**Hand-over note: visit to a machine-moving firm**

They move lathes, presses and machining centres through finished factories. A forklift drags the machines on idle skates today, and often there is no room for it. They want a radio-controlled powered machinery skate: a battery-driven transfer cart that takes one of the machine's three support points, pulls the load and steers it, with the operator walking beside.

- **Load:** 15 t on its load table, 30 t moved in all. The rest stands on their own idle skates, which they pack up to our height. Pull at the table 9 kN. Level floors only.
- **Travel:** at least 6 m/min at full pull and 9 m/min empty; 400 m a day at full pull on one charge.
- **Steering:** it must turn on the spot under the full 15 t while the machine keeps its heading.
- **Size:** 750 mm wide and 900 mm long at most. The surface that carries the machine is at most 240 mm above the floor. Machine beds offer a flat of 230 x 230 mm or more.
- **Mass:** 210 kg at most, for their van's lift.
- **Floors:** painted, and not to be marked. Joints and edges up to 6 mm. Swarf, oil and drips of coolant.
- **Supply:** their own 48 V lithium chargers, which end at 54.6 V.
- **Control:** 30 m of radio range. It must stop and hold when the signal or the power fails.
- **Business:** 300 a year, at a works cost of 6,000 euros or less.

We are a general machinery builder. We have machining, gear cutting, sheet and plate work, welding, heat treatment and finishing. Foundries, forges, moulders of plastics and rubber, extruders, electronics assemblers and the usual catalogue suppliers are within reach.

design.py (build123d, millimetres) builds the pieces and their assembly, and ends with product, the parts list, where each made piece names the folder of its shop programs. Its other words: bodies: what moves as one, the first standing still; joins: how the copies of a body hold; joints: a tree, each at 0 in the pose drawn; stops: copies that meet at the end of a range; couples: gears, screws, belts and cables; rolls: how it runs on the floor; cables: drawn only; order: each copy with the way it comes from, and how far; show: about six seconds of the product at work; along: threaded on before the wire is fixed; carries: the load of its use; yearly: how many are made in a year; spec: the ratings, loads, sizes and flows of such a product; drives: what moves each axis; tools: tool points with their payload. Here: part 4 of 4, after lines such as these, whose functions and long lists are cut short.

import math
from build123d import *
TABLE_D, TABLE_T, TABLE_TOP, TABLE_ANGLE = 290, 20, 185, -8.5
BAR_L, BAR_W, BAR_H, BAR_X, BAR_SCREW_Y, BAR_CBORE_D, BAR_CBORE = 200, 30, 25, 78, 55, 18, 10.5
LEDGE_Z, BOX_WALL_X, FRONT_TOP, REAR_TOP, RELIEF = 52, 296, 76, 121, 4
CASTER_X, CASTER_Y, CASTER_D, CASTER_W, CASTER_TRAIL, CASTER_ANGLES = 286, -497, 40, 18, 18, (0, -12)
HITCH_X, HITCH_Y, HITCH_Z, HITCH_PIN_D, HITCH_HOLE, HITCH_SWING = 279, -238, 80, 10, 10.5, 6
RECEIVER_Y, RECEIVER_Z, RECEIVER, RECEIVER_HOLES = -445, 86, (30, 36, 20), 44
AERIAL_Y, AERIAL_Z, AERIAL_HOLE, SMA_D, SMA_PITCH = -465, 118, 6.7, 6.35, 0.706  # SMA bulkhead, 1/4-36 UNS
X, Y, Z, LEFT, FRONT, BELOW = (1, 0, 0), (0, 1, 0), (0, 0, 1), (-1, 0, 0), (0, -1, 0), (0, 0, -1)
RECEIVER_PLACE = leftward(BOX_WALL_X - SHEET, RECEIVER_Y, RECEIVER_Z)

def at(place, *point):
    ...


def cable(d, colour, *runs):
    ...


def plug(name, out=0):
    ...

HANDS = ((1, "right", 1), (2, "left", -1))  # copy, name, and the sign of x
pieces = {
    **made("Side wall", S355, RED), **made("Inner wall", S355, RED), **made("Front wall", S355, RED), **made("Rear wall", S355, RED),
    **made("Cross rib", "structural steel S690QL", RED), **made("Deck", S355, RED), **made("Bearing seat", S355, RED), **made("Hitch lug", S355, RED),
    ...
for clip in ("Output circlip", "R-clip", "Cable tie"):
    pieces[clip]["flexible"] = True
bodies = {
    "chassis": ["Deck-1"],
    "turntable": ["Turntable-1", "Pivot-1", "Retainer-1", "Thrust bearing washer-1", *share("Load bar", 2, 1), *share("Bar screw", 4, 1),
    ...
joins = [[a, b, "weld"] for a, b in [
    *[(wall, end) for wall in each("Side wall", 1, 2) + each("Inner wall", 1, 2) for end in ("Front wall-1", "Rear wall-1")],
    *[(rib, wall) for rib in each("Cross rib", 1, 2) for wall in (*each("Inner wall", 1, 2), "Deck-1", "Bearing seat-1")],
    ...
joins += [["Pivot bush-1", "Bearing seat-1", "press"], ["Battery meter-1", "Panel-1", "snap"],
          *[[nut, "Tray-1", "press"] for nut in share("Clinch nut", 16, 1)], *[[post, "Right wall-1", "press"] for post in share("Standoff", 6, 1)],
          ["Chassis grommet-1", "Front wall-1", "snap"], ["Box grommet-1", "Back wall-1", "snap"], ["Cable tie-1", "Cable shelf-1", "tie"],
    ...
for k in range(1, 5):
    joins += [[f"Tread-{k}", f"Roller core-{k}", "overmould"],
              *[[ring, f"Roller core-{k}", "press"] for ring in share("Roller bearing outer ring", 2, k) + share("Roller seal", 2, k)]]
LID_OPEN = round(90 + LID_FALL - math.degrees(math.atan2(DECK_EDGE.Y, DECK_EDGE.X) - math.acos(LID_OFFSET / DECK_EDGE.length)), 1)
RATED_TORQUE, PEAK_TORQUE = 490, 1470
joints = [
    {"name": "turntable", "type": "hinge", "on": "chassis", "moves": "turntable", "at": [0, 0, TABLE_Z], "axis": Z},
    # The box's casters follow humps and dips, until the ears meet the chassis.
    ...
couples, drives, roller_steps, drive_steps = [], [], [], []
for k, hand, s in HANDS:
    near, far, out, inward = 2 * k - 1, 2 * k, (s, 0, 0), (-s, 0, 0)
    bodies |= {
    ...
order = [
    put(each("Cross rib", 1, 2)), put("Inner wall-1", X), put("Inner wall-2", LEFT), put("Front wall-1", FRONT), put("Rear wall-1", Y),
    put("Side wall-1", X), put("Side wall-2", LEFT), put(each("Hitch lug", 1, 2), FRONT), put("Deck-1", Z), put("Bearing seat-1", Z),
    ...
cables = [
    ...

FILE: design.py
    cable(5, "grey", ("box", at(RECEIVER_PLACE, 0, -11, RECEIVER[2] + 5), at(RECEIVER_PLACE, 0, -11, RECEIVER[2] + 22), plug("J6", 24), plug("J6"))),
    cable(2, "black", ("box", at(RECEIVER_PLACE, 6, 12, RECEIVER[2] + 4), at(RECEIVER_PLACE, 6, 12, RECEIVER[2] + 14), (BOX_WALL_X - 28, AERIAL_Y, AERIAL_Z), (BOX_WALL_X - 9, AERIAL_Y, AERIAL_Z))),
]


def casters(trail, run):
    """Both casters, trailing toward this angle from +x, after a run of this length."""
    return {**{f"{hand} caster swivel": trail - CASTER_ANGLES[k - 1] for k, hand, _ in HANDS},
            **{f"{hand} caster wheel": round(math.degrees(run / (CASTER_D / 2))) for _, hand, _ in HANDS}}


PAYLOAD_KG, PULL, RUN = 15000, 9000, 330
product = {
    "name": "Radio-controlled machinery skate, 30 t",
    "yearly": 300,
    "pieces": pieces,
    "bodies": bodies,
    "joins": joins,
    "joints": joints,
    "stops": [{"joint": "lid", "at": 0, "between": ["Lid-1", "Left wall-1"]}, {"joint": "lid", "at": LID_OPEN, "between": ["Lid-1", "Deck-1"]},
              *[{"joint": "hitch", "at": s * HITCH_SWING, "between": ["Hitch ear-1", "Front wall-1"]} for s in (-1, 1)]],
    "couples": couples,
    "drives": drives,
    "rolls": {"along": FRONT, "wheels": [["right drive", "Tread-1"], ["right second roller", "Tread-2"], ["left drive", "Tread-3"], ["left second roller", "Tread-4"]]},
    "tools": [{"on": "Turntable-1", "at": [0, 0, TABLE_TOP + BAR_H], "payload_kg": PAYLOAD_KG}],
    "carries": [{"on": ["Load bar-1", "Load bar-2"], "newtons": round(PAYLOAD_KG * 9.81)}],
    "cables": cables,
    "order": order,
    "show": [
        {"move": casters(90, 0), "light": True, "seconds": 0.5},
        {"move": {"roll": RUN, **casters(90, RUN)}, "seconds": 2},
        {"move": {"turntable": 180}, "seconds": 1.4},
        {"move": casters(-90, RUN), "seconds": 0.4},
        {"move": {"roll": 0, "turntable": 360, **casters(-90, 2 * RUN)}, "seconds": 2},
    ],
    "spec": {"grams": 185000, "size": [656, 765, 210], "volts": 48, "watts": 2000,
             "loads": [{"on": "Turntable-1", "newtons": PULL, "way": Y}, {"joint": "right drive", "newton_metres": PEAK_TORQUE}]},
}
